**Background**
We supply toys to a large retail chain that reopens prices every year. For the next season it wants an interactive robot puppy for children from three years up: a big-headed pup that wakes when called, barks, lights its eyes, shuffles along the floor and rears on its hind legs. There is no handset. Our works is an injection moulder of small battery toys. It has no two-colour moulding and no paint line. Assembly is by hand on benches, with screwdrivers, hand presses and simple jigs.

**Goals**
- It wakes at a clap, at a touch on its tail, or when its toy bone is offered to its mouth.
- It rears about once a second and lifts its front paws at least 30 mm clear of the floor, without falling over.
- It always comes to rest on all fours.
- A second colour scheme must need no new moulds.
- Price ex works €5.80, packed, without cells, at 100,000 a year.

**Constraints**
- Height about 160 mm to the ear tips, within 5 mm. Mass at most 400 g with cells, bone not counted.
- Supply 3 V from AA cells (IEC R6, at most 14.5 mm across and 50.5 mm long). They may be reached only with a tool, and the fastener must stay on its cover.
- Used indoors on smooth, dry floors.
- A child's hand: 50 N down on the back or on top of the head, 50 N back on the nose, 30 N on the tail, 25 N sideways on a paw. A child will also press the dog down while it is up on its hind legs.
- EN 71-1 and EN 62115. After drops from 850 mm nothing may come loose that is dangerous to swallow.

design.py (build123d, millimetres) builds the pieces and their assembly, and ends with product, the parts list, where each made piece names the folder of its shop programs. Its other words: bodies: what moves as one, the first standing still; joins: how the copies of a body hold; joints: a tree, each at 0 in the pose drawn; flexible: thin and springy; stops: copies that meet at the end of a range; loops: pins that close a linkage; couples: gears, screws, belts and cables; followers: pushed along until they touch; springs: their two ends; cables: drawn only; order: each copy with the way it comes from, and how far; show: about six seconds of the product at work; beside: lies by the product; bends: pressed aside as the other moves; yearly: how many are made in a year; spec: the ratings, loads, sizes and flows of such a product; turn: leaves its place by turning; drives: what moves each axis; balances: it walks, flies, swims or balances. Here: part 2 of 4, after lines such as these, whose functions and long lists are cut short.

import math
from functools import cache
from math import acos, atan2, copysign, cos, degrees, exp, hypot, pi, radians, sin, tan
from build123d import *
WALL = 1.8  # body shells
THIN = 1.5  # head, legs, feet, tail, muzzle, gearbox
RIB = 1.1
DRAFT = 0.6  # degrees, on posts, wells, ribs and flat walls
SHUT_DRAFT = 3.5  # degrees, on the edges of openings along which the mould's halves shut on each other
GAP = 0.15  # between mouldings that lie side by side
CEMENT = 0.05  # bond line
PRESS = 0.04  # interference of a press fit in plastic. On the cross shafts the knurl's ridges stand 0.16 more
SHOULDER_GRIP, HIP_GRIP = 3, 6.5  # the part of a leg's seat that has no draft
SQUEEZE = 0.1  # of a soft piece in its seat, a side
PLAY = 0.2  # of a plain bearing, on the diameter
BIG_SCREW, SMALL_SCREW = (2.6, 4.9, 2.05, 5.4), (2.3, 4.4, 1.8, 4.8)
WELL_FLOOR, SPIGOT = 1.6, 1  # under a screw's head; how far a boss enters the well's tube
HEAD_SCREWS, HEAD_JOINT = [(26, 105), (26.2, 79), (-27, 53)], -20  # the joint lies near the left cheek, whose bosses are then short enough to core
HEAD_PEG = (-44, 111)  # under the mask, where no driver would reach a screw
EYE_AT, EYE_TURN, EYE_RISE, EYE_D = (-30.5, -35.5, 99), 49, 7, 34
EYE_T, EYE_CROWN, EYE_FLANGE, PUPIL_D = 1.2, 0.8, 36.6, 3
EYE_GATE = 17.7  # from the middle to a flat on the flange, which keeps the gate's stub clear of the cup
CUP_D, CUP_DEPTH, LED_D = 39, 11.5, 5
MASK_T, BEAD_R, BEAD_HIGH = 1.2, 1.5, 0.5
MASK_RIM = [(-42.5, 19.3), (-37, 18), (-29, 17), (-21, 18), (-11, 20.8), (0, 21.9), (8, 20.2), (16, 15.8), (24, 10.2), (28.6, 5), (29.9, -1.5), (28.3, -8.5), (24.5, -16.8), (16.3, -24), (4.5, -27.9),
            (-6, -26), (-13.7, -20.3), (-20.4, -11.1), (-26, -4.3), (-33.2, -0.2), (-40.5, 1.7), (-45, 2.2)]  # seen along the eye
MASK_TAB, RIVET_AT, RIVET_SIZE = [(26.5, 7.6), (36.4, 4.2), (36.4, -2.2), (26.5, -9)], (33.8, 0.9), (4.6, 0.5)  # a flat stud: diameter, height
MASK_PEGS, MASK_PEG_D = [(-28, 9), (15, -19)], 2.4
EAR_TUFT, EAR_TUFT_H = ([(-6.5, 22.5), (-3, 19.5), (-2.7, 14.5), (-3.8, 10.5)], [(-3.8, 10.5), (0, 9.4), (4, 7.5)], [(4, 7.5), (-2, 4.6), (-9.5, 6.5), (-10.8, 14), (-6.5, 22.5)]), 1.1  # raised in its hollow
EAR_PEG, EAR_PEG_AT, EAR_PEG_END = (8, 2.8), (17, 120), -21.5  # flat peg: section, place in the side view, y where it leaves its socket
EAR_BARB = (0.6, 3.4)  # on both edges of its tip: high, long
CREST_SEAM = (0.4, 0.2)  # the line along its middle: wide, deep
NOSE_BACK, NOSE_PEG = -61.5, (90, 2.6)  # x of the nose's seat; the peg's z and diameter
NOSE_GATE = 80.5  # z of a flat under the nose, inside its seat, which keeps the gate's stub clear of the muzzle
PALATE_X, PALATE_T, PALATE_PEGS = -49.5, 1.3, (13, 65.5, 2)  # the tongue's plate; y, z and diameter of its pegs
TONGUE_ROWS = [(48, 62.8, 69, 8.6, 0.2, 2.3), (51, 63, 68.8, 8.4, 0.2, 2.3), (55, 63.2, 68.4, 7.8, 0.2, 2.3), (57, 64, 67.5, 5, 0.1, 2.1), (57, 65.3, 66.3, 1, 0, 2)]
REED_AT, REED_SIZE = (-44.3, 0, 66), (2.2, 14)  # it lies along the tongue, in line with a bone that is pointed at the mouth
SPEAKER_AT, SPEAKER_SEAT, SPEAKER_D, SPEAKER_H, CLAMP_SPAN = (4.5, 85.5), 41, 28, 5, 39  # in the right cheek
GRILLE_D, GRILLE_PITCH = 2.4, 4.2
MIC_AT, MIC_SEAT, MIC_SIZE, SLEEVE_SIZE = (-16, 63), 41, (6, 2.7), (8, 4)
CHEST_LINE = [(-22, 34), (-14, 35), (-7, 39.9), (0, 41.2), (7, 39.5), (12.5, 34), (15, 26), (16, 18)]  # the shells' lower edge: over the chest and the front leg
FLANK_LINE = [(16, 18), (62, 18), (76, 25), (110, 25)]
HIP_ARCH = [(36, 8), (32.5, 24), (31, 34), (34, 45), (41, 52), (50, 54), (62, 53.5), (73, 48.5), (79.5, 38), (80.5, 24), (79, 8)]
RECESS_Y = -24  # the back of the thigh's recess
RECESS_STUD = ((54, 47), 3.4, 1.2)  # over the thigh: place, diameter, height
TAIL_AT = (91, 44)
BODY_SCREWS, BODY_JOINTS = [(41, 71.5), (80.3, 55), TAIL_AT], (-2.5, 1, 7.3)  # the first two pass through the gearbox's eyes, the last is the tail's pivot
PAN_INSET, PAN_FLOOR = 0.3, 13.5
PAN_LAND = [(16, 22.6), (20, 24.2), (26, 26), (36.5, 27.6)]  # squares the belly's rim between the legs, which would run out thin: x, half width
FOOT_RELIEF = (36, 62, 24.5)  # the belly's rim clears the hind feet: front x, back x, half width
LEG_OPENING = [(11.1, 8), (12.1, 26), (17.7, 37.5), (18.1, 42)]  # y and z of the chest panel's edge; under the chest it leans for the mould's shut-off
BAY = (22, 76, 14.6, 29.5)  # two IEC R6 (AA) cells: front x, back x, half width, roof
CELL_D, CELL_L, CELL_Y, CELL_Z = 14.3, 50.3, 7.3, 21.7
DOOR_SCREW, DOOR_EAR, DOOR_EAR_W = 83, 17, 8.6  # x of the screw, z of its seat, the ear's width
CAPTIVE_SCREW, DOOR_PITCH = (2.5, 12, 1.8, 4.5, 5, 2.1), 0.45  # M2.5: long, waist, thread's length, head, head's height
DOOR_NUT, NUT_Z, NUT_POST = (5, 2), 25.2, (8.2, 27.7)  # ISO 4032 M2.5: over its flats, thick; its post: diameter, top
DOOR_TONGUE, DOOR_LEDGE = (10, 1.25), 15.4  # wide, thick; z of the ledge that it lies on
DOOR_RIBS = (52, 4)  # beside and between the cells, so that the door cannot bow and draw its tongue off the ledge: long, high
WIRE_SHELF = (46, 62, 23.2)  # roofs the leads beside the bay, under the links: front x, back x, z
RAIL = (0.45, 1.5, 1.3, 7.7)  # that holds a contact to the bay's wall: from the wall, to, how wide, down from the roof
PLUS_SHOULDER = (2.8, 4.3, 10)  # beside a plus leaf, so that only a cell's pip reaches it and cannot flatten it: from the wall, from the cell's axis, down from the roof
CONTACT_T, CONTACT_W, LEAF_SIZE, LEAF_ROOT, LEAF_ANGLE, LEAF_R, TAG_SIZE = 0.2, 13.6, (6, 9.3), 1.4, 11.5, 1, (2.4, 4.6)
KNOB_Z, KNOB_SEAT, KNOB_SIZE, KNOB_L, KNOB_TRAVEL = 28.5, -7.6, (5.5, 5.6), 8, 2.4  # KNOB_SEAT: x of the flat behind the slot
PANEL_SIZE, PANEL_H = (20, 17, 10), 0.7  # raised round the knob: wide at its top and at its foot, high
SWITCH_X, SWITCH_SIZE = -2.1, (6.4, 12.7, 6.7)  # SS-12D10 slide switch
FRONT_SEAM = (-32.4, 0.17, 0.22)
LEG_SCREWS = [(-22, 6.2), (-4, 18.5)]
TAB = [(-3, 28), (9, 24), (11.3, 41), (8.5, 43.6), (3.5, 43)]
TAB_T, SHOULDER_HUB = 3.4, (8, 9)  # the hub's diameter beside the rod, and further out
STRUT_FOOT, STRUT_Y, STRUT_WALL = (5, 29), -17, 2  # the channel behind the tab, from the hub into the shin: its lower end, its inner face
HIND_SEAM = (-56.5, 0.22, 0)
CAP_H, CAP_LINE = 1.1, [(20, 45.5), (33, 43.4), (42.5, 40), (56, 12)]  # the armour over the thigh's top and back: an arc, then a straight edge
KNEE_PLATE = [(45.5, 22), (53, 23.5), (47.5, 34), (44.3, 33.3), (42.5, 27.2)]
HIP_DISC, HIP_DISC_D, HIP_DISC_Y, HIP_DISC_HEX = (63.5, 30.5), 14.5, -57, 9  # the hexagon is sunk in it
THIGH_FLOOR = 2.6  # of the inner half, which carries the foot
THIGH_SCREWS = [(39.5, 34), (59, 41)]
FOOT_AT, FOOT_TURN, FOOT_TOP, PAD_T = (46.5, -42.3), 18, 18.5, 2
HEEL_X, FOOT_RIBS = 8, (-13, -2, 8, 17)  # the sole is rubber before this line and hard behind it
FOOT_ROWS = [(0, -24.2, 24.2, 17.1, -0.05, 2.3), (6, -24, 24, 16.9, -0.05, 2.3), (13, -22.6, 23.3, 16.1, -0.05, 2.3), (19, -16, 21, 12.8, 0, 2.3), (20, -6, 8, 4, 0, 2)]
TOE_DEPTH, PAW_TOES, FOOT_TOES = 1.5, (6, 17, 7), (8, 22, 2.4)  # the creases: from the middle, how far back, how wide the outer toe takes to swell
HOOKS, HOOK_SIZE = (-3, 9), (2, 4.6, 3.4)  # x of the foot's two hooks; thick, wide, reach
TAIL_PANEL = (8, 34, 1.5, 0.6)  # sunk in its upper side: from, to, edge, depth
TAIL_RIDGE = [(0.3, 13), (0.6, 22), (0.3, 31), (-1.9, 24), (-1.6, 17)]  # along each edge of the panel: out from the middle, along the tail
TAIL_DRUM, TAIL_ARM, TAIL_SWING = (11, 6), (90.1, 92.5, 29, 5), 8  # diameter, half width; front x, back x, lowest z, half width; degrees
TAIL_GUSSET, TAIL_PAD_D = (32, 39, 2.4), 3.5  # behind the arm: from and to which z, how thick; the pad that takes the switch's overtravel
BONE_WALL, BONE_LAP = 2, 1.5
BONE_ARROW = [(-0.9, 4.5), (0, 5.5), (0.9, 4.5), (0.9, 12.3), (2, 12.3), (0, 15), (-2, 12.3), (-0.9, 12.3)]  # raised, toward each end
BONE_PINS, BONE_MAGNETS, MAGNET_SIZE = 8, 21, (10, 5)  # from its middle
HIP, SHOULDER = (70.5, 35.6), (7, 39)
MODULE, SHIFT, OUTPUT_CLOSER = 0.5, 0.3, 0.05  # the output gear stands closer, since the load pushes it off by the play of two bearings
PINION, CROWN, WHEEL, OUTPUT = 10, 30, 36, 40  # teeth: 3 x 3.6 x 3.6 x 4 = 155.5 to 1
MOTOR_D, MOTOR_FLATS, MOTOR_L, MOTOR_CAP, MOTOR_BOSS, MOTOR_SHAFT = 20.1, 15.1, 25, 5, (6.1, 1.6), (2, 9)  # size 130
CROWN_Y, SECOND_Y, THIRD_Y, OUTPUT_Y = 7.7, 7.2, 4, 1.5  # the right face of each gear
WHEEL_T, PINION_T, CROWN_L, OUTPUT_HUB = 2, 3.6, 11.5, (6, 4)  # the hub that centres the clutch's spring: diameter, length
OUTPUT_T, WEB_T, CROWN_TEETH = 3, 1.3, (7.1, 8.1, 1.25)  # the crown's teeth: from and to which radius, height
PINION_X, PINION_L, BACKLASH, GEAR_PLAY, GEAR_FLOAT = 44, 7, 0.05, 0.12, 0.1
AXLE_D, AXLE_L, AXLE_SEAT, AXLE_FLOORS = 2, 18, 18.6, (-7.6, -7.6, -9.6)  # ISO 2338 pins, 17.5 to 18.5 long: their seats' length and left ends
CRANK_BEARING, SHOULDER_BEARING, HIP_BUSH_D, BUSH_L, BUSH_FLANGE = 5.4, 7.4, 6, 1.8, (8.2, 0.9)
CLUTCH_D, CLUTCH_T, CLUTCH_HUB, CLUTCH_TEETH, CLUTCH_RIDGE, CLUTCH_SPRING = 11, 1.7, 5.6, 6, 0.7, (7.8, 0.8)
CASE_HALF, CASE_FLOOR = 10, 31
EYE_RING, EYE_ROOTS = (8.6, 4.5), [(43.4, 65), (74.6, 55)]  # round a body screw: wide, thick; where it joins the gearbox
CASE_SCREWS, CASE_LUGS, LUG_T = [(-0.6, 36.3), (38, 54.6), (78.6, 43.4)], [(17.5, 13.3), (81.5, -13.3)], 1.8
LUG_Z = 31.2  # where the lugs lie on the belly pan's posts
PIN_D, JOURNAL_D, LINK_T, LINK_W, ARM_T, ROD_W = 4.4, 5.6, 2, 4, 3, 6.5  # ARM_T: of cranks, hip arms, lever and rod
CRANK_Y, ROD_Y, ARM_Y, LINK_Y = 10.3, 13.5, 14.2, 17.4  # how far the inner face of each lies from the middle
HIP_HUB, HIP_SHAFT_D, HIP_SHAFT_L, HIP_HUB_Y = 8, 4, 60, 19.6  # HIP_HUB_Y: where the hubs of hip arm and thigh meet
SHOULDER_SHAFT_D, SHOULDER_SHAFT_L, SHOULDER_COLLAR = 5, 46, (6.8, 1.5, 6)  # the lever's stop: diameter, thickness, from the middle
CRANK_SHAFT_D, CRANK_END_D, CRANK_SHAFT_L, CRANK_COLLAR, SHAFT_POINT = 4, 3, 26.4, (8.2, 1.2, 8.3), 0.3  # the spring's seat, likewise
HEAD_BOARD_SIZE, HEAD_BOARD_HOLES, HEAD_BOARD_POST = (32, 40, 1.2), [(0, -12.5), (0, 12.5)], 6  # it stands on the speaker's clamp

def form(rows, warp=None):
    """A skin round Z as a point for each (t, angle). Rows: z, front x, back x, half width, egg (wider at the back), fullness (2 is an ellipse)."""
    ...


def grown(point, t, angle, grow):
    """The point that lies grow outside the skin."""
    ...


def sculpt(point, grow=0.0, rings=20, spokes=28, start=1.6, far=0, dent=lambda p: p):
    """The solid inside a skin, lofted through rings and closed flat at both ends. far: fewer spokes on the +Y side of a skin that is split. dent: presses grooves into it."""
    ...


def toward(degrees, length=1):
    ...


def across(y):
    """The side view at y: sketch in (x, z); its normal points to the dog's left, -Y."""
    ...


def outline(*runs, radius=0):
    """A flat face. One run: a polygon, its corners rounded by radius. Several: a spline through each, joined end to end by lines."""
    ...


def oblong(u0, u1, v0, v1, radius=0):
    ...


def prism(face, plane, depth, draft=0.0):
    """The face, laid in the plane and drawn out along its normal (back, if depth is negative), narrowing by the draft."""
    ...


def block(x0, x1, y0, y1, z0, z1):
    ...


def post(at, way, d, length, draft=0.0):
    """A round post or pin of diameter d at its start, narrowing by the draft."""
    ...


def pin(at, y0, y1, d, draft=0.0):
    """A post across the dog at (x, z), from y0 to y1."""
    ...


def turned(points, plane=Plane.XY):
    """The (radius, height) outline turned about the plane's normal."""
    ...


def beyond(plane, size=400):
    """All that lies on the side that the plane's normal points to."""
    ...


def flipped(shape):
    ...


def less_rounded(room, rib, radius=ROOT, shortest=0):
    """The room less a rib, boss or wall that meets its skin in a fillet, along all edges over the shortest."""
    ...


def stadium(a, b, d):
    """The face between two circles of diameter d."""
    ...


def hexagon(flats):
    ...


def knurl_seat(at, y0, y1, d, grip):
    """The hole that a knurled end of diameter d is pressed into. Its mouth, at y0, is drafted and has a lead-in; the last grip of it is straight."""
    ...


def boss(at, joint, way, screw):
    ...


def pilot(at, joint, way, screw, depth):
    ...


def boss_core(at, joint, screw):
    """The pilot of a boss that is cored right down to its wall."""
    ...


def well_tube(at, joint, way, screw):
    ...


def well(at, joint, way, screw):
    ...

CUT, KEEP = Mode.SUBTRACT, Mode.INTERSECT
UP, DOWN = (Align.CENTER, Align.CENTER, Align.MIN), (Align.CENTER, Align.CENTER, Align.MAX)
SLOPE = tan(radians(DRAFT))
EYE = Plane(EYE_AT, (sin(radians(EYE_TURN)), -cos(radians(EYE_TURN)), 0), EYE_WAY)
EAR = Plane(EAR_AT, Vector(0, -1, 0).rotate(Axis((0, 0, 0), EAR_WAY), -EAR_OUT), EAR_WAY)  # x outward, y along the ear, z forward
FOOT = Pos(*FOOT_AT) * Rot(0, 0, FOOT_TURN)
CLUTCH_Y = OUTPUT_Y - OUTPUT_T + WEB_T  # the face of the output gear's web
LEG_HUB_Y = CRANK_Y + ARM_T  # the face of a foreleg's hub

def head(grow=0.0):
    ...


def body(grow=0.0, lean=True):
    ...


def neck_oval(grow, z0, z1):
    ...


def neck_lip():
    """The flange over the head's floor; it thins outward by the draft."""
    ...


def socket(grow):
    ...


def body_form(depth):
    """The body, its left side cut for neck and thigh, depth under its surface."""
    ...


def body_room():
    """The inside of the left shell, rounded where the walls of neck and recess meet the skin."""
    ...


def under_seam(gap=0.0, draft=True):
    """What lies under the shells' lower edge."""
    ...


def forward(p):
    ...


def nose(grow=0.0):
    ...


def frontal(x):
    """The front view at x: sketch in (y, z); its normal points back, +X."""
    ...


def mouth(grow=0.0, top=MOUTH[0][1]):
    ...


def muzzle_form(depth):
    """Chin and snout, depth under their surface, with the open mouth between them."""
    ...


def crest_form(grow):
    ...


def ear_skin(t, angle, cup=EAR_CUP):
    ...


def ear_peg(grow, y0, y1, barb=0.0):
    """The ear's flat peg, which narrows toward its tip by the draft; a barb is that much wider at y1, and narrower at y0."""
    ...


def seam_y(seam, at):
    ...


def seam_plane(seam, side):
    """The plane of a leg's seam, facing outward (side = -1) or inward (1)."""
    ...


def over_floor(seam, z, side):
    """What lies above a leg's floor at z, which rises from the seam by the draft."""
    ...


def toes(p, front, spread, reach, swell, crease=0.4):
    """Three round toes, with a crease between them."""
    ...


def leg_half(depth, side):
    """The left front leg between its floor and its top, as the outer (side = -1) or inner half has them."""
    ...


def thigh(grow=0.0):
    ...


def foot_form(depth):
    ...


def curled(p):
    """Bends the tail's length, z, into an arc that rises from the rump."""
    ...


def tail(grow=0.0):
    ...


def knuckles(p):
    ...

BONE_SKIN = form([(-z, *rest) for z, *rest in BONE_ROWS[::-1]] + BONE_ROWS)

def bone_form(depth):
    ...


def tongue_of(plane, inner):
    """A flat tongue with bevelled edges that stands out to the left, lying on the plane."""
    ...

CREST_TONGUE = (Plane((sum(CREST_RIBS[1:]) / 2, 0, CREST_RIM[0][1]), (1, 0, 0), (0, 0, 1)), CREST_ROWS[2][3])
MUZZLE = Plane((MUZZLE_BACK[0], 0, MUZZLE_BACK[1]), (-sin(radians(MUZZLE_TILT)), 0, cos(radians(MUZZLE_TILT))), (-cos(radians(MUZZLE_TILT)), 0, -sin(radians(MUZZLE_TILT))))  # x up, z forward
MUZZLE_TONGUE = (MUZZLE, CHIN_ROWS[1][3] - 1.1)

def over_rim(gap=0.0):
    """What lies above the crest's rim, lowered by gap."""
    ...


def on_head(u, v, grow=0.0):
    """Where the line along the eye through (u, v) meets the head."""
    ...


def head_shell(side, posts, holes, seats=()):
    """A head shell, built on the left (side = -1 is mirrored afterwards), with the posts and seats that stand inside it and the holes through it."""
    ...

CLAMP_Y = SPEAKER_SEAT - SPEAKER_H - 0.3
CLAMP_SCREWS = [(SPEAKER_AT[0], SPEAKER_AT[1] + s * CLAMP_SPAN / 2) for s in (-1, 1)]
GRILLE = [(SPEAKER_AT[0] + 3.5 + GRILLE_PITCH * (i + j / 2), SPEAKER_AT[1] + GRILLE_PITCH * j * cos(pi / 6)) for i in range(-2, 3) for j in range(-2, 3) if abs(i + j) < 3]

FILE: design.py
def make_head_right():
    """It takes the screws' wells, the speaker in its ring over a grille, and the microphone behind a port."""
    back = -CLAMP_Y
    tubes = [well_tube(at, -HEAD_JOINT, -1, BIG_SCREW) for at in HEAD_SCREWS]
    inside = tubes + [boss(at, back, 1, SMALL_SCREW) - boss_core(at, back, SMALL_SCREW) for at in CLAMP_SCREWS]
    inside.append(pin(HEAD_PEG, 0, -40, 3.4, -DRAFT))
    ring = pin(SPEAKER_AT, 2.5 - SPEAKER_SEAT, -60, SPEAKER_D + 0.3 + 2 * RIB, -DRAFT) - pin(SPEAKER_AT, 3 - SPEAKER_SEAT, -61, SPEAKER_D + 0.3, DRAFT)
    seats = [Pos(*SPEAKER_AT) * Rot(0, 0, 60 + 120 * k) * oblong(SPEAKER_D / 2 - 1.6, SPEAKER_D / 2 + 0.6, -RIB / 2, RIB / 2) for k in range(3)]
    inside += [ring, pin(MIC_AT, SLEEVE_SIZE[1] - 1.1 - MIC_SEAT, -60, SLEEVE_SIZE[0] + 2 * RIB, -DRAFT)]
    holes = [pilot(at, back, 1, SMALL_SCREW, 1)[1] for at in CLAMP_SCREWS]
    holes += [pin(at, -SPEAKER_SEAT, -60, GRILLE_D) for at in GRILLE]
    holes += [pin(MIC_AT, -30, -MIC_SEAT, SLEEVE_SIZE[0]), pin(MIC_AT, -30, -MIC_SEAT - 2, MIC_SIZE[0] - 1), pin(MIC_AT, -30, -60, 2)]
    with BuildPart() as shell:
        add(head_shell(-1, inside, holes, [prism(seat, across(-SPEAKER_SEAT), 30, -DRAFT) for seat in seats]))
        add([tube - beyond(across(-1)) for tube in tubes])
        add([hole for at in HEAD_SCREWS for hole in well(at, -HEAD_JOINT, -1, BIG_SCREW)], mode=CUT)
        add(pin(HEAD_PEG, -1, 4, 2, 1))
        mirror(about=Plane.XZ, mode=Mode.REPLACE)
    return shell.part


def in_plane(plane, shape):
    return plane.to_local_coords(shape)


@cache
def make_mask_left():
    """In the eye's plane: the plate, its rolled rim and the strap end with its false rivet."""
    rim = Edge.make_spline([EYE.to_local_coords(on_head(u, v, BEAD_HIGH)) for u, v in MASK_RIM])
    (u, v), (d, high) = RIVET_AT, RIVET_SIZE
    middle, beside, over = (EYE.to_local_coords(on_head(*at, MASK_T)) for at in (RIVET_AT, (u + 0.5, v), (u, v + 0.5)))
    face = Plane(middle, beside - middle, (beside - middle).cross(over - middle))
    rivet = Solid.extrude(face.offset(high) * Face(Wire.make_circle(d / 2)), (0, 0, -2.5))
    with BuildPart() as mask:
        with BuildSketch(Plane.XY.offset(-45)):
            add(outline(MASK_RIM, [(-52, MASK_RIM[-1][1])], [(-52, MASK_RIM[0][1])]))
            add(outline(MASK_TAB, radius=1))
        extrude(amount=55)
        add(in_plane(EYE, head(MASK_T)), mode=KEEP)
        add(Solid.sweep(Face(Wire.make_circle(BEAD_R, Plane(rim @ 0, z_dir=rim % 0))), Wire([rim])))
        add(rivet)
        add(in_plane(EYE, head(CEMENT)), mode=CUT)
        add(in_plane(EYE, beyond(across(0))), mode=KEEP)
        Cylinder(EYE_D / 2 + 0.1, 20, mode=CUT)
        for u, v in MASK_PEGS:
            add(post(EYE.to_local_coords(on_head(u, v, MASK_T / 2)), (0, 0, -1), MASK_PEG_D, 3.6, 1.5))
    return mask.part


def mirrored(piece, plane=Plane.XZ):
    with BuildPart() as other:
        add(piece)
        mirror(about=plane, mode=Mode.REPLACE)
    return other.part


def make_mask_right():
    return mirrored(make_mask_left(), Plane.YZ)


EYE_BACK = CEMENT - MASK_T  # the mask's inner face


def make_eye_disc():
    r, flange, rim = EYE_D / 2, EYE_FLANGE / 2, -0.3
    with BuildPart() as disc:
        with BuildSketch(Plane.XZ):
            with BuildLine():
                RadiusArc((PUPIL_D / 2, rim + EYE_CROWN), (r - 0.05, rim), r * r / (2 * EYE_CROWN))
                Polyline((r - 0.05, rim), (r, EYE_BACK), (flange - 0.05, EYE_BACK), (flange, EYE_BACK - EYE_T), (r - EYE_T, EYE_BACK - EYE_T), (r - EYE_T - 0.1, rim - EYE_T))
                RadiusArc((r - EYE_T - 0.1, rim - EYE_T), (PUPIL_D / 2, rim + EYE_CROWN - EYE_T), -r * r / (2 * EYE_CROWN))
                Line((PUPIL_D / 2, rim + EYE_CROWN - EYE_T), (PUPIL_D / 2, rim + EYE_CROWN))
            make_face()
        revolve(axis=Axis.Z)
        split(bisect_by=frontal(EYE_GATE), keep=Keep.BOTTOM)
    return disc.part


def make_reflector_cup():
    r, seat, bore = CUP_D / 2, EYE_BACK - EYE_T, LED_D / 2 + CEMENT
    with BuildPart() as cup:
        with BuildSketch(Plane.XZ):
            Polygon((r, EYE_BACK - CEMENT), (EYE_FLANGE / 2 + 0.15, EYE_BACK - CEMENT), (EYE_FLANGE / 2 + 0.1, seat), (16.5, seat), (bore + 0.8, 3.2 - CUP_DEPTH), (bore, 3.2 - CUP_DEPTH), (bore, 0.3 - CUP_DEPTH),
                    (bore + 0.25, -CUP_DEPTH), (bore + 1.3, -CUP_DEPTH), (bore + 1.4, 2.1 - CUP_DEPTH), (16.8, seat - 1.2), (r - 0.1, seat - 1.2), align=None)
        revolve(axis=Axis.Z)
    return cup.part


@cache
def make_ear_left():
    """In the ear's plane: a cupped leaf with a rolled rim and a tuft, cut to stand on the head, and its flat peg with a barb."""
    leaf = sculpt(ear_skin, 0, 36, 60, 0)
    with BuildPart() as ear:
        add(leaf)
        add(prism(outline(*EAR_TUFT), Plane.XY.offset(-12), 12) & Pos(0, 0, EAR_TUFT_H) * leaf)
        add(in_plane(EAR, head(0.7)), mode=CUT)
        add(in_plane(EAR, socket(0.7)), mode=CUT)
        add(in_plane(EAR, ear_peg(PRESS, EAR_PEG_END + GAP, -41)))
        add(in_plane(EAR, ear_peg(PRESS, EAR_PEG_END + GAP + EAR_BARB[1], EAR_PEG_END + GAP, EAR_BARB[0])))
    return ear.part


def make_ear_right():
    return mirrored(make_ear_left(), Plane.YZ)


def make_crest():
    with BuildPart() as crest:
        add(crest_form(0))
        add(block(-40, 40, -CREST_SEAM[0] / 2, CREST_SEAM[0] / 2, 95, 150) - crest_form(-CREST_SEAM[1]), mode=CUT)
        add([tongue_of(*CREST_TONGUE), flipped(tongue_of(*CREST_TONGUE))])
        add(crest_form(-THIN), mode=CUT)
        add(over_rim(), mode=KEEP)
    return crest.part


def palate_pegs(d, x0, x1, draft=0.0):
    y, z, _ = PALATE_PEGS
    return [post((x0, s * y, z), (x1 - x0, 0, 0), d, abs(x1 - x0), draft) for s in (-1, 1)]


def make_muzzle():
    with BuildPart() as muzzle:
        add(muzzle_form(0))
        add([tongue_of(*MUZZLE_TONGUE), flipped(tongue_of(*MUZZLE_TONGUE))])
        add(muzzle_form(THIN).cut(*palate_pegs(PALATE_PEGS[2], PALATE_X + 2, -60, -DRAFT)), mode=CUT)
        split(bisect_by=MUZZLE)
        add(post((NOSE_BACK + 4, 0, NOSE_PEG[0]), (-1, 0, 0), NOSE_PEG[1] + 0.1, 8), mode=CUT)
    return muzzle.part


def make_nose():
    with BuildPart() as cap:
        add(nose())
        add(nose(-THIN), mode=CUT)
        split(bisect_by=frontal(NOSE_BACK - CEMENT), keep=Keep.BOTTOM)
        split(bisect_by=Plane((NOSE_BACK, 0, NOSE_GATE), z_dir=(SLOPE, 0, 1)))
        add(post((NOSE_BACK + 2.5, 0, NOSE_PEG[0]), (-1, 0, 0), NOSE_PEG[1] - 0.1, 10, -DRAFT))
    return cap.part


REED_FRONT = REED_AT[0] - REED_SIZE[1] / 2


def tongue_coring():
    """From behind: the reed switch's bore, and a slot for its front lead, which is bent back."""
    start, z = PALATE_X + 6, REED_AT[2]
    return prism(stadium((-4.5, z), (4.5, z), 1.7), frontal(start), REED_FRONT - 3.3 - start, DRAFT).fuse(post((start, 0, z), (-1, 0, 0), REED_SIZE[0] + 2 * CEMENT, start - REED_FRONT))


def make_tongue():
    with BuildPart() as tongue:
        with BuildSketch(frontal(PALATE_X + CEMENT)):
            add(mouth(1.8))
            with Locations(*[(s * PALATE_PEGS[0], PALATE_PEGS[1]) for s in (-1, 1)]):
                Circle(PALATE_PEGS[2] / 2 + 1.1)
        extrude(amount=PALATE_T)
        add(sculpt(form(TONGUE_ROWS, forward), 0, 12, 24) & beyond(frontal(PALATE_X + 0.6).reverse()))
        add(prism(stadium((-4.5, REED_AT[2]), (4.5, REED_AT[2]), 4.6), frontal(PALATE_X + 1), 4.5, DRAFT))  # the reed switch's socket
        add(tongue_coring(), mode=CUT)
        add(palate_pegs(PALATE_PEGS[2] + GAP, PALATE_X + 3, PALATE_X - 1), mode=CUT)
    return tongue.part


def make_speaker_clamp():
    with BuildPart() as clamp:
        with BuildSketch():
            SlotCenterToCenter(CLAMP_SPAN, 7, rotation=90)
            with Locations((0, CLAMP_SPAN / 2), (0, -CLAMP_SPAN / 2)):
                Circle(SMALL_SCREW[0] / 2 + 0.15, mode=CUT)
        extrude(amount=WALL)
        with BuildSketch(Plane.XY.offset(WALL)):  # two feet bear on the basket, beside the magnet
            with Locations((0, 9.3), (0, -9.3)):
                RectangleRounded(6, 1.6, 0.5)
        extrude(amount=2.2)
        for at in HEAD_BOARD_HOLES:  # posts for the head board
            add(post((*at, -HEAD_BOARD_POST), (0, 0, 1), SMALL_SCREW[3] - 0.2, HEAD_BOARD_POST, -DRAFT))
            add(bore(SMALL_SCREW[2] + 0.06, -HEAD_BOARD_POST, WALL).moved(Pos(*at)), mode=CUT)
    return clamp.part


def make_microphone_sleeve():
    with BuildPart() as sleeve:
        Cylinder(SLEEVE_SIZE[0] / 2 + SQUEEZE, SLEEVE_SIZE[1], align=UP)
        chamfer(sleeve.edges().group_by(Axis.Z)[0], 0.3)
        Cylinder(2.3, SLEEVE_SIZE[1], align=UP, mode=CUT)
        with Locations((0, 0, 1)):
            Cylinder(MIC_SIZE[0] / 2 - SQUEEZE, SLEEVE_SIZE[1], align=UP, mode=CUT)
    return sleeve.part


# ---------------------------------------------------------------- body

def tail_hole():
    return post((TAIL_AT[0], 0, TAIL_AT[1] + 0.4), (cos(radians(12)), 0, sin(radians(12))), 15.1, 13, -8)


def blunt_rim():
    """Takes the knife edge off the shells' rim behind the foreleg, where the belly turns under."""
    (x, z), ahead = FLANK_LINE[0], HIP_ARCH[1][0]
    inside = section(body(-WALL), Plane.XY.offset(z + 1.3), mode=Mode.PRIVATE).face()
    return Solid.extrude(inside, (0, 0, -2)) & block(x - 2, ahead - 2, 0, -40, 0, 30)


def body_shell(inside, holes):
    """A body shell, built on the left, with what stands inside it and the holes through it."""
    rest = prism(oblong(TAIL_ARM[1], TAIL_ARM[1] + 9, TAIL_ARM[2] + 1.5, TAIL_ARM[2] + 1.5 + RIB), across(0), 24, -DRAFT)  # for the tail's arm
    x0, x1, z = WIRE_SHELF
    shelf = prism(oblong(x0, x1, z, z + THIN), across(-BAY[2] - THIN - 0.4), 9, -DRAFT)
    with BuildPart() as shell:
        add(body_form(0))
        add([neck_oval(0, -1.2, THIN + 1.7), neck_lip()])
        add(body_room().fuse(neck_oval(-WALL, -3.5, 10)).fuse(beyond(across(0).reverse())).fuse(tail_hole()).cut(rest, shelf, *inside), mode=CUT)
        add([under_seam(0.45), blunt_rim()], mode=CUT)
        add(pin(RECESS_STUD[0], RECESS_Y + 0.1, RECESS_Y - RECESS_STUD[2], RECESS_STUD[1], 3))
        add(pin(HIP, RECESS_Y + 3, RECESS_Y - 2, HIP_HUB + 1.6), mode=CUT)  # for the thigh's hub
        add(holes, mode=CUT)
    return shell.part


def make_body_left():
    """Its three bosses pass through the gearbox's eyes and the tail's root, which stop against their ribs, and are webbed to the wall."""
    stop_rib, upright, level = oblong(-0.5, 0.5, -3.8, 3.8), oblong(-0.65, 0.65, 0, 12), oblong(0, 12, -0.65, 0.65)
    first, second, third = *(y - SPIGOT - EYE_RING[1] - CEMENT for y in BODY_JOINTS[:2]), -TAIL_DRUM[1] - GAP
    ribs = [[(stop_rib, first), (upright, first - 0.5)], [(stop_rib, second), (upright, second - 0.5), (level, second - 0.5)], [(stop_rib, third), (oblong(-6.4, 4, -0.65, 0.65), third - 0.5)]]
    posts = [boss(at, y, 1, BIG_SCREW).fuse(*[prism(Pos(*at) * rib, across(start), 50, -DRAFT) for rib, start in own]) - boss_core(at, y, BIG_SCREW) for at, y, own in zip(BODY_SCREWS, BODY_JOINTS, ribs)]
    return body_shell(posts, [pilot(at, y, 1, BIG_SCREW, 1)[1] for at, y in zip(BODY_SCREWS, BODY_JOINTS)])


def make_body_right():
    """Its tubes take the ends of the left shell's bosses, so that each is borne on both sides."""
    tubes = [well_tube(at, -y, -1, BIG_SCREW) for at, y in zip(BODY_SCREWS, BODY_JOINTS)]
    return mirrored(body_shell(tubes, [hole for at, y in zip(BODY_SCREWS, BODY_JOINTS) for hole in well(at, -y, -1, BIG_SCREW)]))


def bay_box(grow):
    """The cell bay, grown by a wall; it widens downward by the draft."""
    x0, x1, half, roof = BAY
    return prism(oblong(x0 - grow, x1 + grow, -half - grow, half + grow), Plane.XY.offset(roof + grow), PAN_FLOOR - roof - grow - 3 * (grow < THIN), -DRAFT)


def bay_walls():
    box = bay_box(THIN)
    return box.fillet(THIN, box.edges() - box.faces().sort_by(Axis.Z)[0].edges())


def bay_room():
    """Rounded along its roof; the contacts lie in the corners of its ends."""
    box = bay_box(0)
    return box.fillet(THIN / 2, box.faces().sort_by(Axis.Z)[-1].edges().sort_by(SortBy.LENGTH)[-2:])

def leg_openings():
    edge = outline([*LEG_OPENING, (60, LEG_OPENING[-1][1]), (60, LEG_OPENING[0][1])])
    upward = lambda face: prism(face, Plane.XY.offset(8), 37, SHUT_DRAFT)
    opening = prism(edge, frontal(FLANK_LINE[0][0]), -50) & upward(oblong(-50, CHEST_LINE[-2][0] - 0.2, 0, 70))
    flank = upward(oblong(0, FLANK_LINE[0][0] + 1.2, 16.9, 60))
    foot = block(*FOOT_RELIEF, 60, 8, 19)
    return [opening, flank, foot, flipped(opening), flipped(flank), flipped(foot)]


def rim_lands():
    land = prism(outline(PAN_LAND, [(PAN_LAND[-1][0], 40), (PAN_LAND[0][0], 40)]), Plane.XY.offset(PAN_FLOOR), 6)
    return [land, flipped(land)]


def knob_slot():
    w, h = KNOB_SIZE[0] + KNOB_TRAVEL + 0.6, KNOB_SIZE[1] + 0.4
    return prism(oblong(-w / 2, w / 2, KNOB_Z - h / 2, KNOB_Z + h / 2, 2.2), frontal(KNOB_SEAT + 0.3), -12, -DRAFT)


def knob_panel():
    top, foot, high = (size / 2 for size in PANEL_SIZE)
    return prism(outline([(-foot, KNOB_Z - high), (foot, KNOB_Z - high), (top, KNOB_Z + high), (-top, KNOB_Z + high)], radius=2), frontal(0), -20, DRAFT) & body(PANEL_H - PAN_INSET, False)


def door_notch(grow=0.0):
    return prism(oblong(BAY[1] + THIN + 0.1 - grow, 100, -4.8 - grow, 4.8 + grow), Plane.XY.offset(DOOR_EAR + grow), -10, -DRAFT)


def make_belly_pan():
    """The chest panel and the belly."""
    x0, x1, half, roof = BAY
    depth, wide, high = SWITCH_SIZE
    tab_y = -RECESS_Y - WALL - 0.3 - RIB / 2
    downward = lambda face, top: prism(face, Plane.XY.offset(top), 11 - top, -DRAFT)
    inside = [door_notch(THIN), downward(oblong(-20, KNOB_SEAT - 0.16, -5.4, 5.4), KNOB_Z + 4.2)]
    inside += [downward(oblong(SWITCH_X - RIB, SWITCH_X + depth + RIB, s * 5.6, s * (wide / 2 + RIB)), KNOB_Z - 0.4) for s in (-1, 1)]  # the switch's cradle
    for x, y in CASE_LUGS:  # posts for the gearbox, tied to the bay
        inside += [post((x, y, LUG_Z), (0, 0, -1), BIG_SCREW[3] - 0.2, 20, -DRAFT), downward(oblong(x, min(max(x, x0 - 0.5), x1 + 0.5), y - 1.8, y + 1.8), roof + 1)]
    inside += [downward(oblong(40, 48, s * tab_y - RIB / 2, s * tab_y + RIB / 2), 20) for s in (-1, 1)]  # tabs that stand inside the shells
    inside.append(block(x0 - 5, x0, -DOOR_TONGUE[0] / 2 - 1, DOOR_TONGUE[0] / 2 + 1, PAN_FLOOR, DOOR_LEDGE))
    inside.append(post((DOOR_SCREW, 0, NUT_POST[1]), (0, 0, -1), NUT_POST[0], NUT_POST[1] - DOOR_EAR, -DRAFT))
    room = less_rounded(body(-PAN_INSET - WALL, False).fuse(block(-50, 130, -60, 60, 0, 60) - under_seam(-GAP, False)), bay_walls(), THIN / 2)
    with BuildPart() as pan:
        add(body(-PAN_INSET, False) - beyond(Plane.XY.offset(45)))
        add(knob_panel())
        add(room.cut(*inside), mode=CUT)
        add(bay_walls())
        add([*leg_openings(), *rim_lands(), knob_slot(), block(KNOB_SEAT, SWITCH_X - RIB - 0.4, -7, 7, KNOB_Z - 3.7, KNOB_Z - 1)], mode=CUT)
        add([block(SWITCH_X - 0.05, SWITCH_X + depth + 0.05, -wide / 2 - 0.05, wide / 2 + 0.05, KNOB_Z - high / 2, 40), bay_room(), door_notch(), block(-50, 130, -60, 60, 0, PAN_FLOOR)], mode=CUT)
        near, far, reach, down = RAIL
        ends = ((x0, 1), (x1, -1))
        rails = [oblong(x + way * near, x + way * far, y0, y1) for x, way in ends for y0, y1 in ((-half - 0.6, reach - half), (-1.9, 1.9), (half - reach, half + 0.6))]
        rails += [oblong(x - way * 0.5, x + way, -0.5, 0.5) for x, way in ends]
        add([prism(rail, Plane.XY.offset(roof + 0.3), -down - 0.3, DRAFT) for rail in rails])  # for the contacts
        add(plus_shoulders())
        holes = [post((x, y, LUG_Z), (0, 0, -1), BIG_SCREW[2] + 0.06, 12, DRAFT) for x, y in CASE_LUGS]
        reliefs = [prism(outline([(x0 - 0.3, roof + THIN + 0.1), (x0 - 1.7, roof + 0.2), (x0 - 1.7, roof + THIN + 0.1)]), across(0.6 - ROD_Y), 5),  # clear of the rod and of the door's tongue
                   block(x0 - 2 * THIN, x0, -DOOR_TONGUE[0] / 2 - 0.3, DOOR_TONGUE[0] / 2 + 0.3, DOOR_LEDGE, DOOR_LEDGE + 2)]
        add([*holes, *reliefs, nut_pocket(), door_screw_way(), *tag_slots(), door_window()], mode=CUT)
    return pan.part


def nut_pocket():
    """The gearbox shuts the nut in."""
    return prism(hexagon(DOOR_NUT[0] + GAP), Plane((DOOR_SCREW, 0, NUT_Z), (0, 1, 0), (0, 0, 1)), 4)


def door_screw_way():
    r, depth = CAPTIVE_SCREW[0] / 2 + 0.1, NUT_Z - DOOR_EAR
    return turned([(0, -1), (r + 0.85, -1), (r + 0.75, depth - THIN - 0.75), (r, depth - THIN), (r, depth + 0.1), (0, depth + 0.1)], Plane((DOOR_SCREW, 0, DOOR_EAR)))


def plus_shoulders():
    """Two at the back of the left cell and two at the front of the right one, each with a lead-in."""
    (x0, x1, half, roof), (deep, gap, down) = BAY, PLUS_SHOULDER
    shoulders = []
    for x, way, s in ((x1, -1, -1), (x0, 1, 1)):
        lead_in = prism(outline([(x + way * u, roof - down + v) for u, v in ((deep - 1.2, -0.1), (deep + 1, -0.1), (deep + 1, 3.2))]), across(20), 40)
        for y0, y1 in ((CELL_Y + gap, half + 0.6), (0.4, CELL_Y - gap)):
            shoulders.append(prism(oblong(x + way * RAIL[0], x + way * (deep + 0.05), s * y0, s * y1), Plane.XY.offset(roof + 0.3), -down - 0.3, DRAFT) - lead_in)
    return shoulders


def tag_slots():
    _, x1, half, roof = BAY
    return [block(x1, x1 - 1, s * (half - 0.2), s * (half - 0.8 - TAG_SIZE[0]), roof - 1, roof + 3) for s in (-1, 1)]


def door_window():
    return block(BAY[0] - THIN - 0.16, BAY[0] + 0.1, -DOOR_TONGUE[0] / 2 - 0.3, DOOR_TONGUE[0] / 2 + 0.3, 5, DOOR_LEDGE + 2.4)


def door_tongue_sides():
    """What the draft takes off both sides of the door's tongue."""
    around = oblong(BAY[0] - 9, BAY[0] + 1, -DOOR_TONGUE[0] / 2, DOOR_TONGUE[0] / 2)
    return prism(around, Plane.XY.offset(PAN_FLOOR), 5) - prism(around, Plane.XY.offset(PAN_FLOOR), 5, SHUT_DRAFT)


def make_battery_door():
    x0, x1, half, _ = BAY
    low, rib_y = PAN_FLOOR - WALL, half - 0.1 - RIB / 2
    with BuildPart() as door:
        with BuildSketch(Plane.XY.offset(low)):
            add(oblong(x0 - THIN, x1 + THIN + 0.3, -half - THIN, half + THIN, 1.5))
        extrude(amount=WALL)
        with BuildSketch(across(DOOR_TONGUE[0] / 2)):  # the tongue that hooks over the pan's ledge
            under, top = DOOR_LEDGE + GAP, DOOR_LEDGE + GAP + DOOR_TONGUE[1]
            Polygon((x0 - THIN + 0.1, low + 1), (x0 - 0.2, low + 1), (x0 - 0.3, top), (x0 - 4, top), (x0 - 4, under + 0.4), (x0 - 3.3, under), (x0 - THIN + 0.1, under), align=None)
        extrude(amount=DOOR_TONGUE[0])
        add(door_tongue_sides(), mode=CUT)
        with BuildSketch(across(DOOR_EAR_W / 2)):  # the ear for the screw
            a = x1 + THIN + 0.2
            Polygon((a - 1, low), (a + THIN, low), (a + THIN + 0.1, DOOR_EAR - THIN), (DOOR_SCREW + 3.5, DOOR_EAR - THIN), (DOOR_SCREW + 3.5, DOOR_EAR), (a + 0.1, DOOR_EAR), (a, PAN_FLOOR), (a - 1, PAN_FLOOR), align=None)
        extrude(amount=DOOR_EAR_W)
        with BuildSketch(across(DOOR_EAR_W / 2), across(RIB - DOOR_EAR_W / 2)):  # a gusset on each side of the screw's head
            Polygon((a + THIN, low), (DOOR_SCREW + 3.5, DOOR_EAR - THIN), (a + THIN, DOOR_EAR - THIN), align=None)
        extrude(amount=RIB)
        with Locations((DOOR_SCREW, 0, DOOR_EAR)):
            Cylinder(CAPTIVE_SCREW[0] / 2, 2 * THIN + 1, mode=CUT)  # tapped M2.5: the screw's thread runs through it, and cannot fall back
        with BuildSketch(Plane.XY.offset(PAN_FLOOR)):  # ribs that carry the cells
            with Locations((x0 + 14, 0), (x1 - 14, 0)):
                Rectangle(RIB, 2 * rib_y)
        extrude(amount=CELL_Z - CELL_D / 2 - PAN_FLOOR - 0.1)
        with BuildSketch(Plane.XY.offset(PAN_FLOOR)):  # ribs that stiffen and centre it
            with Locations(((x0 + x1) / 2, 0)), GridLocations(0, rib_y, 1, 3):
                Rectangle(DOOR_RIBS[0], RIB)
        extrude(amount=DOOR_RIBS[1], taper=DRAFT)
    return door.part


def make_switch_knob():
    """Its axis is Z, out of the chest; it slides along X."""
    w, h = KNOB_SIZE
    with BuildPart() as knob:
        with BuildSketch():
            RectangleRounded(w + 2 * KNOB_TRAVEL + 0.7, h + 1.3, 1)  # the flange behind the panel
        extrude(amount=-RIB)
        with BuildSketch():
            RectangleRounded(w, h, 2.5)
        with BuildSketch(Plane.XY.offset(KNOB_L)):
            RectangleRounded(w - 0.4, h - 0.4, 2.3)
        loft()
        fillet(knob.edges().group_by(Axis.Z)[-1], 2)
        with BuildSketch(Plane.XY.offset(-RIB)):
            with Locations((-2.25, 0), (2.25, 0)):  # the fork for the switch's lever
                Rectangle(1.3, 4)
        extrude(amount=-2.6)
        with Locations((0, 0, -RIB)):
            Cone(1.3, 1.1, KNOB_L - 0.6, align=UP, mode=CUT)
    return knob.part


# ---------------------------------------------------------------- legs

def leg_shell(side, inside):
    """The outer (side = -1) or inner half of the left front leg, with what stands inside it."""
    room = (leg_half(THIN, side) & beyond(seam_plane(FRONT_SEAM, side).offset(-0.7))).cut(*inside)
    return leg_half(0, side) & beyond(seam_plane(FRONT_SEAM, side)), room


LEG_JOINTS = [(at, seam_y(FRONT_SEAM, at)) for at in LEG_SCREWS]


@cache
def make_front_leg_left_outer():
    whole, room = leg_shell(-1, [boss(at, y, 1, SMALL_SCREW) for at, y in LEG_JOINTS])  # bosses
    with BuildPart() as leg:
        add(whole)
        add(room, mode=CUT)
        add([hole for at, y in LEG_JOINTS for hole in pilot(at, y, 1, SMALL_SCREW, 9.5)], mode=CUT)
    return leg.part


def strut_pocket(grow=0.0):
    channel = prism(stadium(SHOULDER, STRUT_FOOT, SHOULDER_HUB[1] - 2 * STRUT_WALL + 2 * grow), across(STRUT_Y + 5), 16, DRAFT)
    return (channel & beyond(seam_plane(FRONT_SEAM, 1).offset(TAB_T - 0.6 - grow))) - pin(SHOULDER, STRUT_Y + 6, -30, SHOULDER_HUB[1] - 0.4, -DRAFT)


@cache
def make_front_leg_left_inner():
    inward = beyond(seam_plane(FRONT_SEAM, 1))
    strut, foot = (prism(stadium(SHOULDER, STRUT_FOOT, SHOULDER_HUB[1]), across(STRUT_Y), 12, draft) & inward for draft in (-DRAFT, DRAFT))  # over the shin and inside it
    whole, room = leg_shell(1, [foot, *[well_tube(at, y, 1, SMALL_SCREW) for at, y in LEG_JOINTS]])
    with BuildPart() as leg:
        add(whole)
        add(prism(outline(TAB, radius=2), across(STRUT_Y), 16, -DRAFT) & beyond(seam_plane(FRONT_SEAM, -1).offset(-TAB_T)) & inward)
        add(strut)
        add(pin(SHOULDER, -LEG_HUB_Y, -SHOULDER_SHAFT_L / 2 - THIN, SHOULDER_HUB[0] - 0.1, -DRAFT))
        add([room, strut_pocket()], mode=CUT)
        add([*knurl_seat(SHOULDER, -LEG_HUB_Y, -SHOULDER_SHAFT_L / 2, SHOULDER_SHAFT_D, SHOULDER_GRIP), *[hole for at, y in LEG_JOINTS for hole in well(at, y, 1, SMALL_SCREW)]], mode=CUT)
    return leg.part


def make_front_leg_right_outer():
    return mirrored(make_front_leg_left_outer())


def make_front_leg_right_inner():
    return mirrored(make_front_leg_left_inner())


def cap_zone():
    return prism(outline(CAP_LINE[:3], [CAP_LINE[3]], [(95, CAP_LINE[3][1])], [(95, 70)], [(CAP_LINE[0][0], 70)]), across(-15), 60)


def disc_coring(grow=0.0):  # behind the hip disc
    return post((HIP_DISC[0] - 0.7, HIP_DISC_Y + 2.5 - grow, HIP_DISC[1]), Vector(-HIND_SEAM[1] * 1.6, 1, 0), HIP_DISC_D - 3 + grow, 4 + 4 * grow, -24)


def thigh_half(side):
    with BuildPart() as shell:
        add(thigh())
        add(thigh(CAP_H) & cap_zone())
        if side < 0:
            add(thigh(CAP_H * 0.6) & prism(outline(KNEE_PLATE, radius=0.8), across(-50), 20))
            add(post((HIP_DISC[0], HIP_DISC_Y, HIP_DISC[1]), Vector(-HIND_SEAM[1] * 1.6, 1, 0), HIP_DISC_D, 5, -24))
            face = Plane((HIP_DISC[0], HIP_DISC_Y + 0.8, HIP_DISC[1]), (0, 0, 1), (HIND_SEAM[1] * 1.6, -1, 0))
            add(prism(hexagon(HIP_DISC_HEX - 0.7), face, 2, -24), mode=CUT)
        add(over_floor(HIND_SEAM, FOOT_TOP + CEMENT, side), mode=KEEP)
        add(thigh(-THIN + 0.2) & over_floor(HIND_SEAM, FOOT_TOP + (THIN if side < 0 else THIGH_FLOOR), side), mode=CUT)
        if side < 0:
            add(disc_coring(), mode=CUT)
        split(bisect_by=seam_plane(HIND_SEAM, side))
    return shell.part


@cache
def make_thigh_left_outer():
    with BuildPart() as shell:
        add(thigh_half(-1))
        for at in THIGH_SCREWS:
            joint = seam_y(HIND_SEAM, at)
            add(boss(at, joint, 1, SMALL_SCREW) & thigh(-THIN / 2))
            add(pilot(at, joint, 1, SMALL_SCREW, 8), mode=CUT)
    return shell.part


def hook_notches():
    """Where the foot's hooks pass through the thigh's floor; open toward the seam."""
    thick, wide, _ = HOOK_SIZE
    boxes = [(FOOT * block(x - thick / 2, x + thick / 2, -wide / 2, wide / 2, 0, 1)).bounding_box() for x in HOOKS]
    return [prism(oblong(b.min.X - 0.1, b.max.X + 0.1, FOOT_TOP - 1, FOOT_TOP + THIGH_FLOOR + 0.5), across(b.max.Y + 0.1), 12, -SHUT_DRAFT) for b in boxes]


def hub_coring():
    return pin(HIP, -HIP_SHAFT_L / 2 - THIN, -45, HIP_HUB - 2.8, -1)


@cache
def make_thigh_left_inner():
    with BuildPart() as shell:
        add(thigh_half(1))
        add(pin(HIP, -HIP_HUB_Y, -45, HIP_HUB, -1) & (beyond(seam_plane(HIND_SEAM, 1)) - thigh(-THIN / 2)))
        add([*knurl_seat(HIP, -HIP_HUB_Y, -HIP_SHAFT_L / 2, HIP_SHAFT_D, HIP_GRIP), hub_coring()], mode=CUT)
        for at in THIGH_SCREWS:
            joint = seam_y(HIND_SEAM, at)
            add(well_tube(at, joint, 1, SMALL_SCREW) & thigh(-THIN / 2))
            add(well(at, joint, 1, SMALL_SCREW), mode=CUT)
        add(hook_notches(), mode=CUT)
    return shell.part


def make_thigh_right_outer():
    return mirrored(make_thigh_left_outer())


def make_thigh_right_inner():
    return mirrored(make_thigh_left_inner())


HOOK_UNDER = FOOT_TOP + THIGH_FLOOR + 0.2


def hook_windows():
    thick, wide, reach = HOOK_SIZE
    windows = [oblong(x + s * (thick / 2 - 0.1), x + s * (thick / 2 + reach + 0.1), -wide / 2 - 0.1, wide / 2 + 0.1) for x, s in zip(HOOKS, (-1, 1))]
    return [prism(window, Plane.XY.offset(HOOK_UNDER), FOOT_TOP - THIN - 1 - HOOK_UNDER, -DRAFT) for window in windows]


def make_hind_foot():
    thick, wide, reach = HOOK_SIZE
    with BuildPart() as foot:
        add(foot_form(0))
        add(foot_form(THIN), mode=CUT)
        ribs = [prism(oblong(x - 0.45, x + 0.45, -20, 20), Plane.XY, 20, -0.5) for x in FOOT_RIBS]  # they back the sole
        for rib in ribs:
            add(rib & foot_form(THIN / 2))
        split(bisect_by=Plane.XY.offset(PAD_T))
        for x, s in zip(HOOKS, (-1, 1)):
            add(prism(oblong(x - thick / 2, x + thick / 2, -wide / 2, wide / 2), Plane.XY.offset(FOOT_TOP - 0.5), HOOK_UNDER + THIN - FOOT_TOP + 0.5, 1))
            add(block(x, x + s * (thick / 2 + reach), 0.15 - wide / 2, wide / 2 - 0.15, HOOK_UNDER, HOOK_UNDER + THIN))
        add(hook_windows(), mode=CUT)
    return foot.part


def sole():
    edge = [toes(grown(form(FOOT_ROWS), 0.06, 2 * pi * k / 96, -0.6), FOOT_ROWS[0][1], *FOOT_TOES) for k in range(96)]
    return Face(Wire([Edge.make_spline([Vector(p.X, p.Y) for p in edge], periodic=True)]))


def make_sole_pad():
    """It grips while the dog is up on its hind feet."""
    with BuildPart() as pad:
        with BuildSketch():
            add(sole())
            split(bisect_by=frontal(HEEL_X - CEMENT), keep=Keep.BOTTOM)
        extrude(amount=PAD_T)
    return pad.part


def make_heel_glide():
    """It slides while the paws draw the dog along."""
    with BuildPart() as glide:
        with BuildSketch():
            add(sole())
            split(bisect_by=frontal(HEEL_X + CEMENT))
        extrude(amount=PAD_T)
        chamfer(glide.edges().group_by(Axis.Z)[0], 0.4)
    return glide.part


# ---------------------------------------------------------------- tail and bone

TAIL_PEG = curled(Vector(0, 0, 35))


def tail_room(depth):
    return tail(-depth) - pin(TAIL_AT, 10, -10, TAIL_DRUM[0] + 2 * (depth - THIN) + 0.2)


@cache
def tail_half():
    start, end, edge, sunk = TAIL_PANEL
    flat = lambda r, s: (curled(Vector(r, 0, s)).X, curled(Vector(r, 0, s)).Z)
    panel = outline([flat(edge, start + (end - start) * k / 4) for k in range(5)], [flat(-14, end), flat(-14, start)])
    (front, back, low, half), (z0, z1, gusset) = TAIL_ARM, TAIL_GUSSET
    arm = outline([(front, low), (back, low), (back, z0), (back + gusset, z1), (back + gusset, z1 + 1.6), (front, z1 + 1.6)])
    with BuildPart() as shell:
        add(tail())
        add(prism(panel.fillet_2d(1.5, panel.vertices()), across(3), 15) - tail(-sunk), mode=CUT)
        add(prism(outline([flat(*p) for p in TAIL_RIDGE[:3]], [flat(*p) for p in TAIL_RIDGE[2:] + TAIL_RIDGE[:1]]), across(-4), 8) & tail(-sunk / 3))
        add(pin(TAIL_AT, 1, -TAIL_DRUM[1], TAIL_DRUM[0], DRAFT))  # the root
        add(tail_room(THIN + 0.4), mode=CUT)
        add(pin(TAIL_AT, 1, -10, BIG_SCREW[3] + 0.55), mode=CUT)  # clears the thick end of its drafted boss
        add(pin(TAIL_AT, -TAIL_DRUM[1], -12, BIG_SCREW[1] + 4.2), mode=CUT)
        split(bisect_by=across(0))
        add(prism(arm, across(0), half, DRAFT))
        add(pin((TAIL_PEG.X, TAIL_PEG.Z), 0, -12, 4, -DRAFT) & tail(-1.2))
    return shell.part


def make_tail_left():
    with BuildPart() as shell:
        add(tail_half())
        add(pin((TAIL_PEG.X, TAIL_PEG.Z), -1, 2.5, 2, 1))
    return shell.part


def make_tail_right():
    with BuildPart() as shell:
        add(tail_half())
        add(pin((TAIL_PEG.X, TAIL_PEG.Z), 1, -5.5, 2.1), mode=CUT)
        mirror(about=Plane.XZ, mode=Mode.REPLACE)
    return shell.part


def make_tail_pad():
    with BuildPart() as pad:
        Cylinder(TAIL_PAD_D / 2, PAD_T, align=UP)
    return pad.part


def bone_rim(outer, inner):
    """A band along the rim of one end, between two depths under its surface."""
    def line(depth):
        side = [knuckles(grown(BONE_SKIN, t, 0, -depth)) for t in (0.5 + k / 40 for k in range(20))]
        tip = knuckles(BONE_SKIN(1, pi / 2)).Z - depth
        return [*[(p.X, p.Z) for p in side], (0, tip), *[(-p.X, p.Z) for p in side[::-1]]]
    return outline(line(outer), line(inner)[::-1])


def make_bone_half():
    """Two of these, turned end for end, close round a magnet in each end; the lip on one end's rim laps into the other's rebate."""
    d, thick = MAGNET_SIZE
    with BuildPart() as bone:
        add(bone_form(0))
        for s in (-1, 1):
            add(prism(outline([(u, s * v) for u, v in BONE_ARROW]), across(-4), 8) & bone_form(-0.3))
        ribs = [pin((0, z), 0, -10, 4, -DRAFT) for z in (-BONE_PINS, BONE_PINS)]
        for z in (-BONE_MAGNETS, BONE_MAGNETS):  # a saddle under each magnet, and a rib at each of its faces
            ribs += [prism(oblong(-half, half, at - 0.45, at + 0.45), across(0), 11, -DRAFT) for half, at in ((d / 2 + 1.4, z), (d / 2 - 1, z - thick / 2 - 0.6), (d / 2 - 1, z + thick / 2 + 0.6))]
        add(bone_form(BONE_WALL).cut(*ribs), mode=CUT)
        add([post((0, 0, z - 1), (0, 0, 1), d + 2 * CEMENT, 2) for z in (-BONE_MAGNETS, BONE_MAGNETS)], mode=CUT)
        split(bisect_by=across(0))
        add(prism(bone_rim(BONE_WALL / 2, BONE_WALL - 0.1), across(BONE_LAP), BONE_LAP + 0.3) & beyond(Plane.XY.offset(GAP)))
        add(prism(Rot(0, 0, 180) * bone_rim(BONE_WALL / 2 - CEMENT, BONE_WALL + 0.6), across(0.5), BONE_LAP + CEMENT + 0.5), mode=CUT)
        add(pin((0, BONE_PINS), -1, 2.5, 2, 1))
        add(pin((0, -BONE_PINS), 1, -4, 2.1), mode=CUT)
    return bone.part


# ---------------------------------------------------------------- gearbox and linkage

def gear_face(teeth):
    """Involute teeth, 20 degrees; a pinion's profile is shifted out, and a wheel's in."""
    shift, pitch, slant = SHIFT if teeth == PINION else -SHIFT, MODULE * teeth / 2, radians(20)
    base, root, tip = pitch * cos(slant), pitch + MODULE * (shift - 1.25), pitch + MODULE * min(shift + 1, 1.1)

    def flank(r, k, side):
        a = acos(min(base / r, 1))
        half = (pi / 2 + 2 * shift * tan(slant) - BACKLASH / MODULE) / teeth + tan(slant) - slant - tan(a) + a
        return toward(360 * k / teeth + side * degrees(half), r)

    edges = []
    for k in range(teeth):
        up, down = ([flank(r, k, side) for r in (root, (root + 2 * tip) / 3 - 0.1, tip)] for side in (-1, 1))
        edges += [Edge.make_three_point_arc(*up), Edge.make_line(up[2], down[2]), Edge.make_three_point_arc(*down[::-1]), Edge.make_line(down[0], flank(root, k + 1, -1))]
    return Face(Wire(edges))


def bore(d, z0, z1):
    """A hole along Z with a lead-in at both ends."""
    return turned([(0, z0), (d / 2 + 0.2, z0), (d / 2, z0 + 0.3), (d / 2, z1 - 0.3), (d / 2 + 0.2, z1), (0, z1)])


def make_motor_pinion():
    """So long that it still meshes if it creeps along the shaft as far as the crown gear's hub."""
    with BuildPart() as pinion:
        extrude(gear_face(PINION), PINION_L, (0, 0, 1))
        add(bore(MOTOR_SHAFT[0] - PRESS, 0, PINION_L), mode=CUT)
    return pinion.part


CROWN_DISC = CROWN_Y - 3.4 - WEB_T  # where the disc starts, along the gear


def make_crown_gear():
    """Its long hub keeps it from tilting out of mesh."""
    inner, outer, high = CROWN_TEETH
    face = CROWN_DISC + WEB_T
    ends = [Plane.YZ.offset(r) * outline([(-root, face), (root, face), (tip, face + high), (-tip, face + high)]) for r, root, tip in ((inner, 0.5, 0.2), (outer, 0.72, 0.14))]
    tooth = Solid.make_loft([end.outer_wire() for end in ends], ruled=True)
    with BuildPart() as gear:
        extrude(gear_face(PINION), CROWN_DISC, (0, 0, 1))
        with Locations((0, 0, CROWN_DISC)):
            Cylinder(outer + 0.1, WEB_T, align=UP)
        add(post((0, 0, CROWN_DISC), (0, 0, 1), 2 * AXLE_D + 0.2, CROWN_L - CROWN_DISC, DRAFT))
        with PolarLocations(0, CROWN):
            add(tooth)
        add(bore(AXLE_D + GEAR_PLAY, 0, CROWN_L), mode=CUT)
    return gear.part


def make_compound_gear():
    with BuildPart() as gear:
        extrude(gear_face(WHEEL), WHEEL_T, (0, 0, 1))
        extrude(Plane.XY.offset(WHEEL_T) * gear_face(PINION), PINION_T, (0, 0, 1))
        add(bore(AXLE_D + GEAR_PLAY, 0, WHEEL_T + PINION_T), mode=CUT)
    return gear.part


def clutch_ridges(z, grow=0.0):
    """Radial ridges of V section that stand on z."""
    ridge = prism(outline([(-0.8 - grow, z), (0.8 + grow, z), (0, z + CLUTCH_RIDGE + grow)]), Plane.YZ.offset(2.8 - 5 * grow), CLUTCH_D / 2 - 3 + 25 * grow)
    return [Rot(0, 0, 360 * k / CLUTCH_TEETH) * ridge for k in range(CLUTCH_TEETH)]


def make_output_gear():
    """It turns and slides on the round middle of the crankshaft; the spring presses its ridges into the clutch ring."""
    hub_d, hub = OUTPUT_HUB
    web = hub + WEB_T
    with BuildPart() as gear:
        add(post((0, 0, hub), (0, 0, -1), hub_d, hub, DRAFT))
        extrude(Plane.XY.offset(hub) * gear_face(OUTPUT), OUTPUT_T, (0, 0, 1))
        with Locations((0, 0, web)):
            Cylinder(MODULE * OUTPUT / 2 - 2.2, OUTPUT_T, align=UP, mode=CUT)
        add(clutch_ridges(web))
        add(bore(CRANK_SHAFT_D + GEAR_PLAY, 0, web), mode=CUT)
    return gear.part


def make_clutch_ring():
    """It is pressed on the crankshaft's long knurl as far as the shoulder, and the right crank backs it."""
    length = CRANK_COLLAR[2] - CLUTCH_Y
    with BuildPart() as ring:
        Cylinder(CLUTCH_D / 2, CLUTCH_T, align=UP)
        add(post((0, 0, 0), (0, 0, 1), CLUTCH_HUB, length, DRAFT))
        add(clutch_ridges(0, 0.02), mode=CUT)
        add(bore(CRANK_END_D - PRESS, 0, length), mode=CUT)
    return ring.part


def flanged_bush(shaft, d, flange):
    with BuildPart() as bush:
        Cylinder(BUSH_FLANGE[0] / 2 + (d - HIP_BUSH_D) / 2, flange, align=UP)
        Cylinder(d / 2, flange + BUSH_L, align=UP)
        chamfer(bush.edges().group_by(Axis.Z)[-1], 0.2)
        add(bore(shaft + PLAY, 0, flange + BUSH_L), mode=CUT)
    return bush.part


def make_hip_bush():
    """The hip arm's hub keeps it in the gearbox's wall."""
    return flanged_bush(HIP_SHAFT_D, HIP_BUSH_D, BUSH_FLANGE[1])


SHOULDER_FLANGE = LEG_HUB_Y - CASE_HALF - 0.3


def make_shoulder_bush():
    """The right foreleg's hub keeps it in the gearbox's wall."""
    return flanged_bush(SHOULDER_SHAFT_D, SHOULDER_BEARING + 0.1, SHOULDER_FLANGE)


def shaft_profile(length, d, *middle):
    """Radius and height along a shaft with pointed ends of diameter d; middle: diameter, from and to, of each thicker part."""
    end, r = length / 2, d / 2
    steps = [(wide / 2, z) for wide, *ends in middle for z in ends]
    steps = [(r, steps[0][1]), *steps, (r, steps[-1][1])] if steps else []
    return [(0, -end), (r - SHAFT_POINT, -end), (r, SHAFT_POINT - end), *steps, (r, end - SHAFT_POINT), (r - SHAFT_POINT, end), (0, end)]


def collar(d, thick, face):
    return d, -face, thick - face


def cross_shaft(profile):
    """Along Z, which points to the dog's right."""
    with BuildPart() as shaft:
        with BuildSketch(Plane.XZ):
            Polygon(*profile, align=None)
        revolve(axis=Axis.Z)
    return shaft.part


HIP_PROFILE = shaft_profile(HIP_SHAFT_L, HIP_SHAFT_D)
SHOULDER_PROFILE = shaft_profile(SHOULDER_SHAFT_L, SHOULDER_SHAFT_D, collar(*SHOULDER_COLLAR))
CRANK_PROFILE = shaft_profile(CRANK_SHAFT_L, CRANK_END_D, collar(*CRANK_COLLAR), (CRANK_SHAFT_D, collar(*CRANK_COLLAR)[2], CLUTCH_Y))


def make_hip_shaft():
    """The hip arms are pressed on its knurls in a jig that keeps their pins in line, and later the thighs, with the soles flat."""
    return cross_shaft(HIP_PROFILE)


def make_shoulder_shaft():
    """The lever is pressed on its long knurl as far as the collar. The forelegs are pressed on its ends in a jig that holds soles and crank as on all fours."""
    return cross_shaft(SHOULDER_PROFILE)


def make_crankshaft():
    """Its collar seats the clutch's spring. The cranks are pressed on its knurled ends in a jig that keeps their pins in line."""
    return cross_shaft(CRANK_PROFILE)


PIN_END = LINK_Y + LINK_T + 0.2  # of the pins on cranks and hip arms, from the middle
LEVER_PIN_L = ROD_Y + ARM_T + 0.2 - CRANK_Y
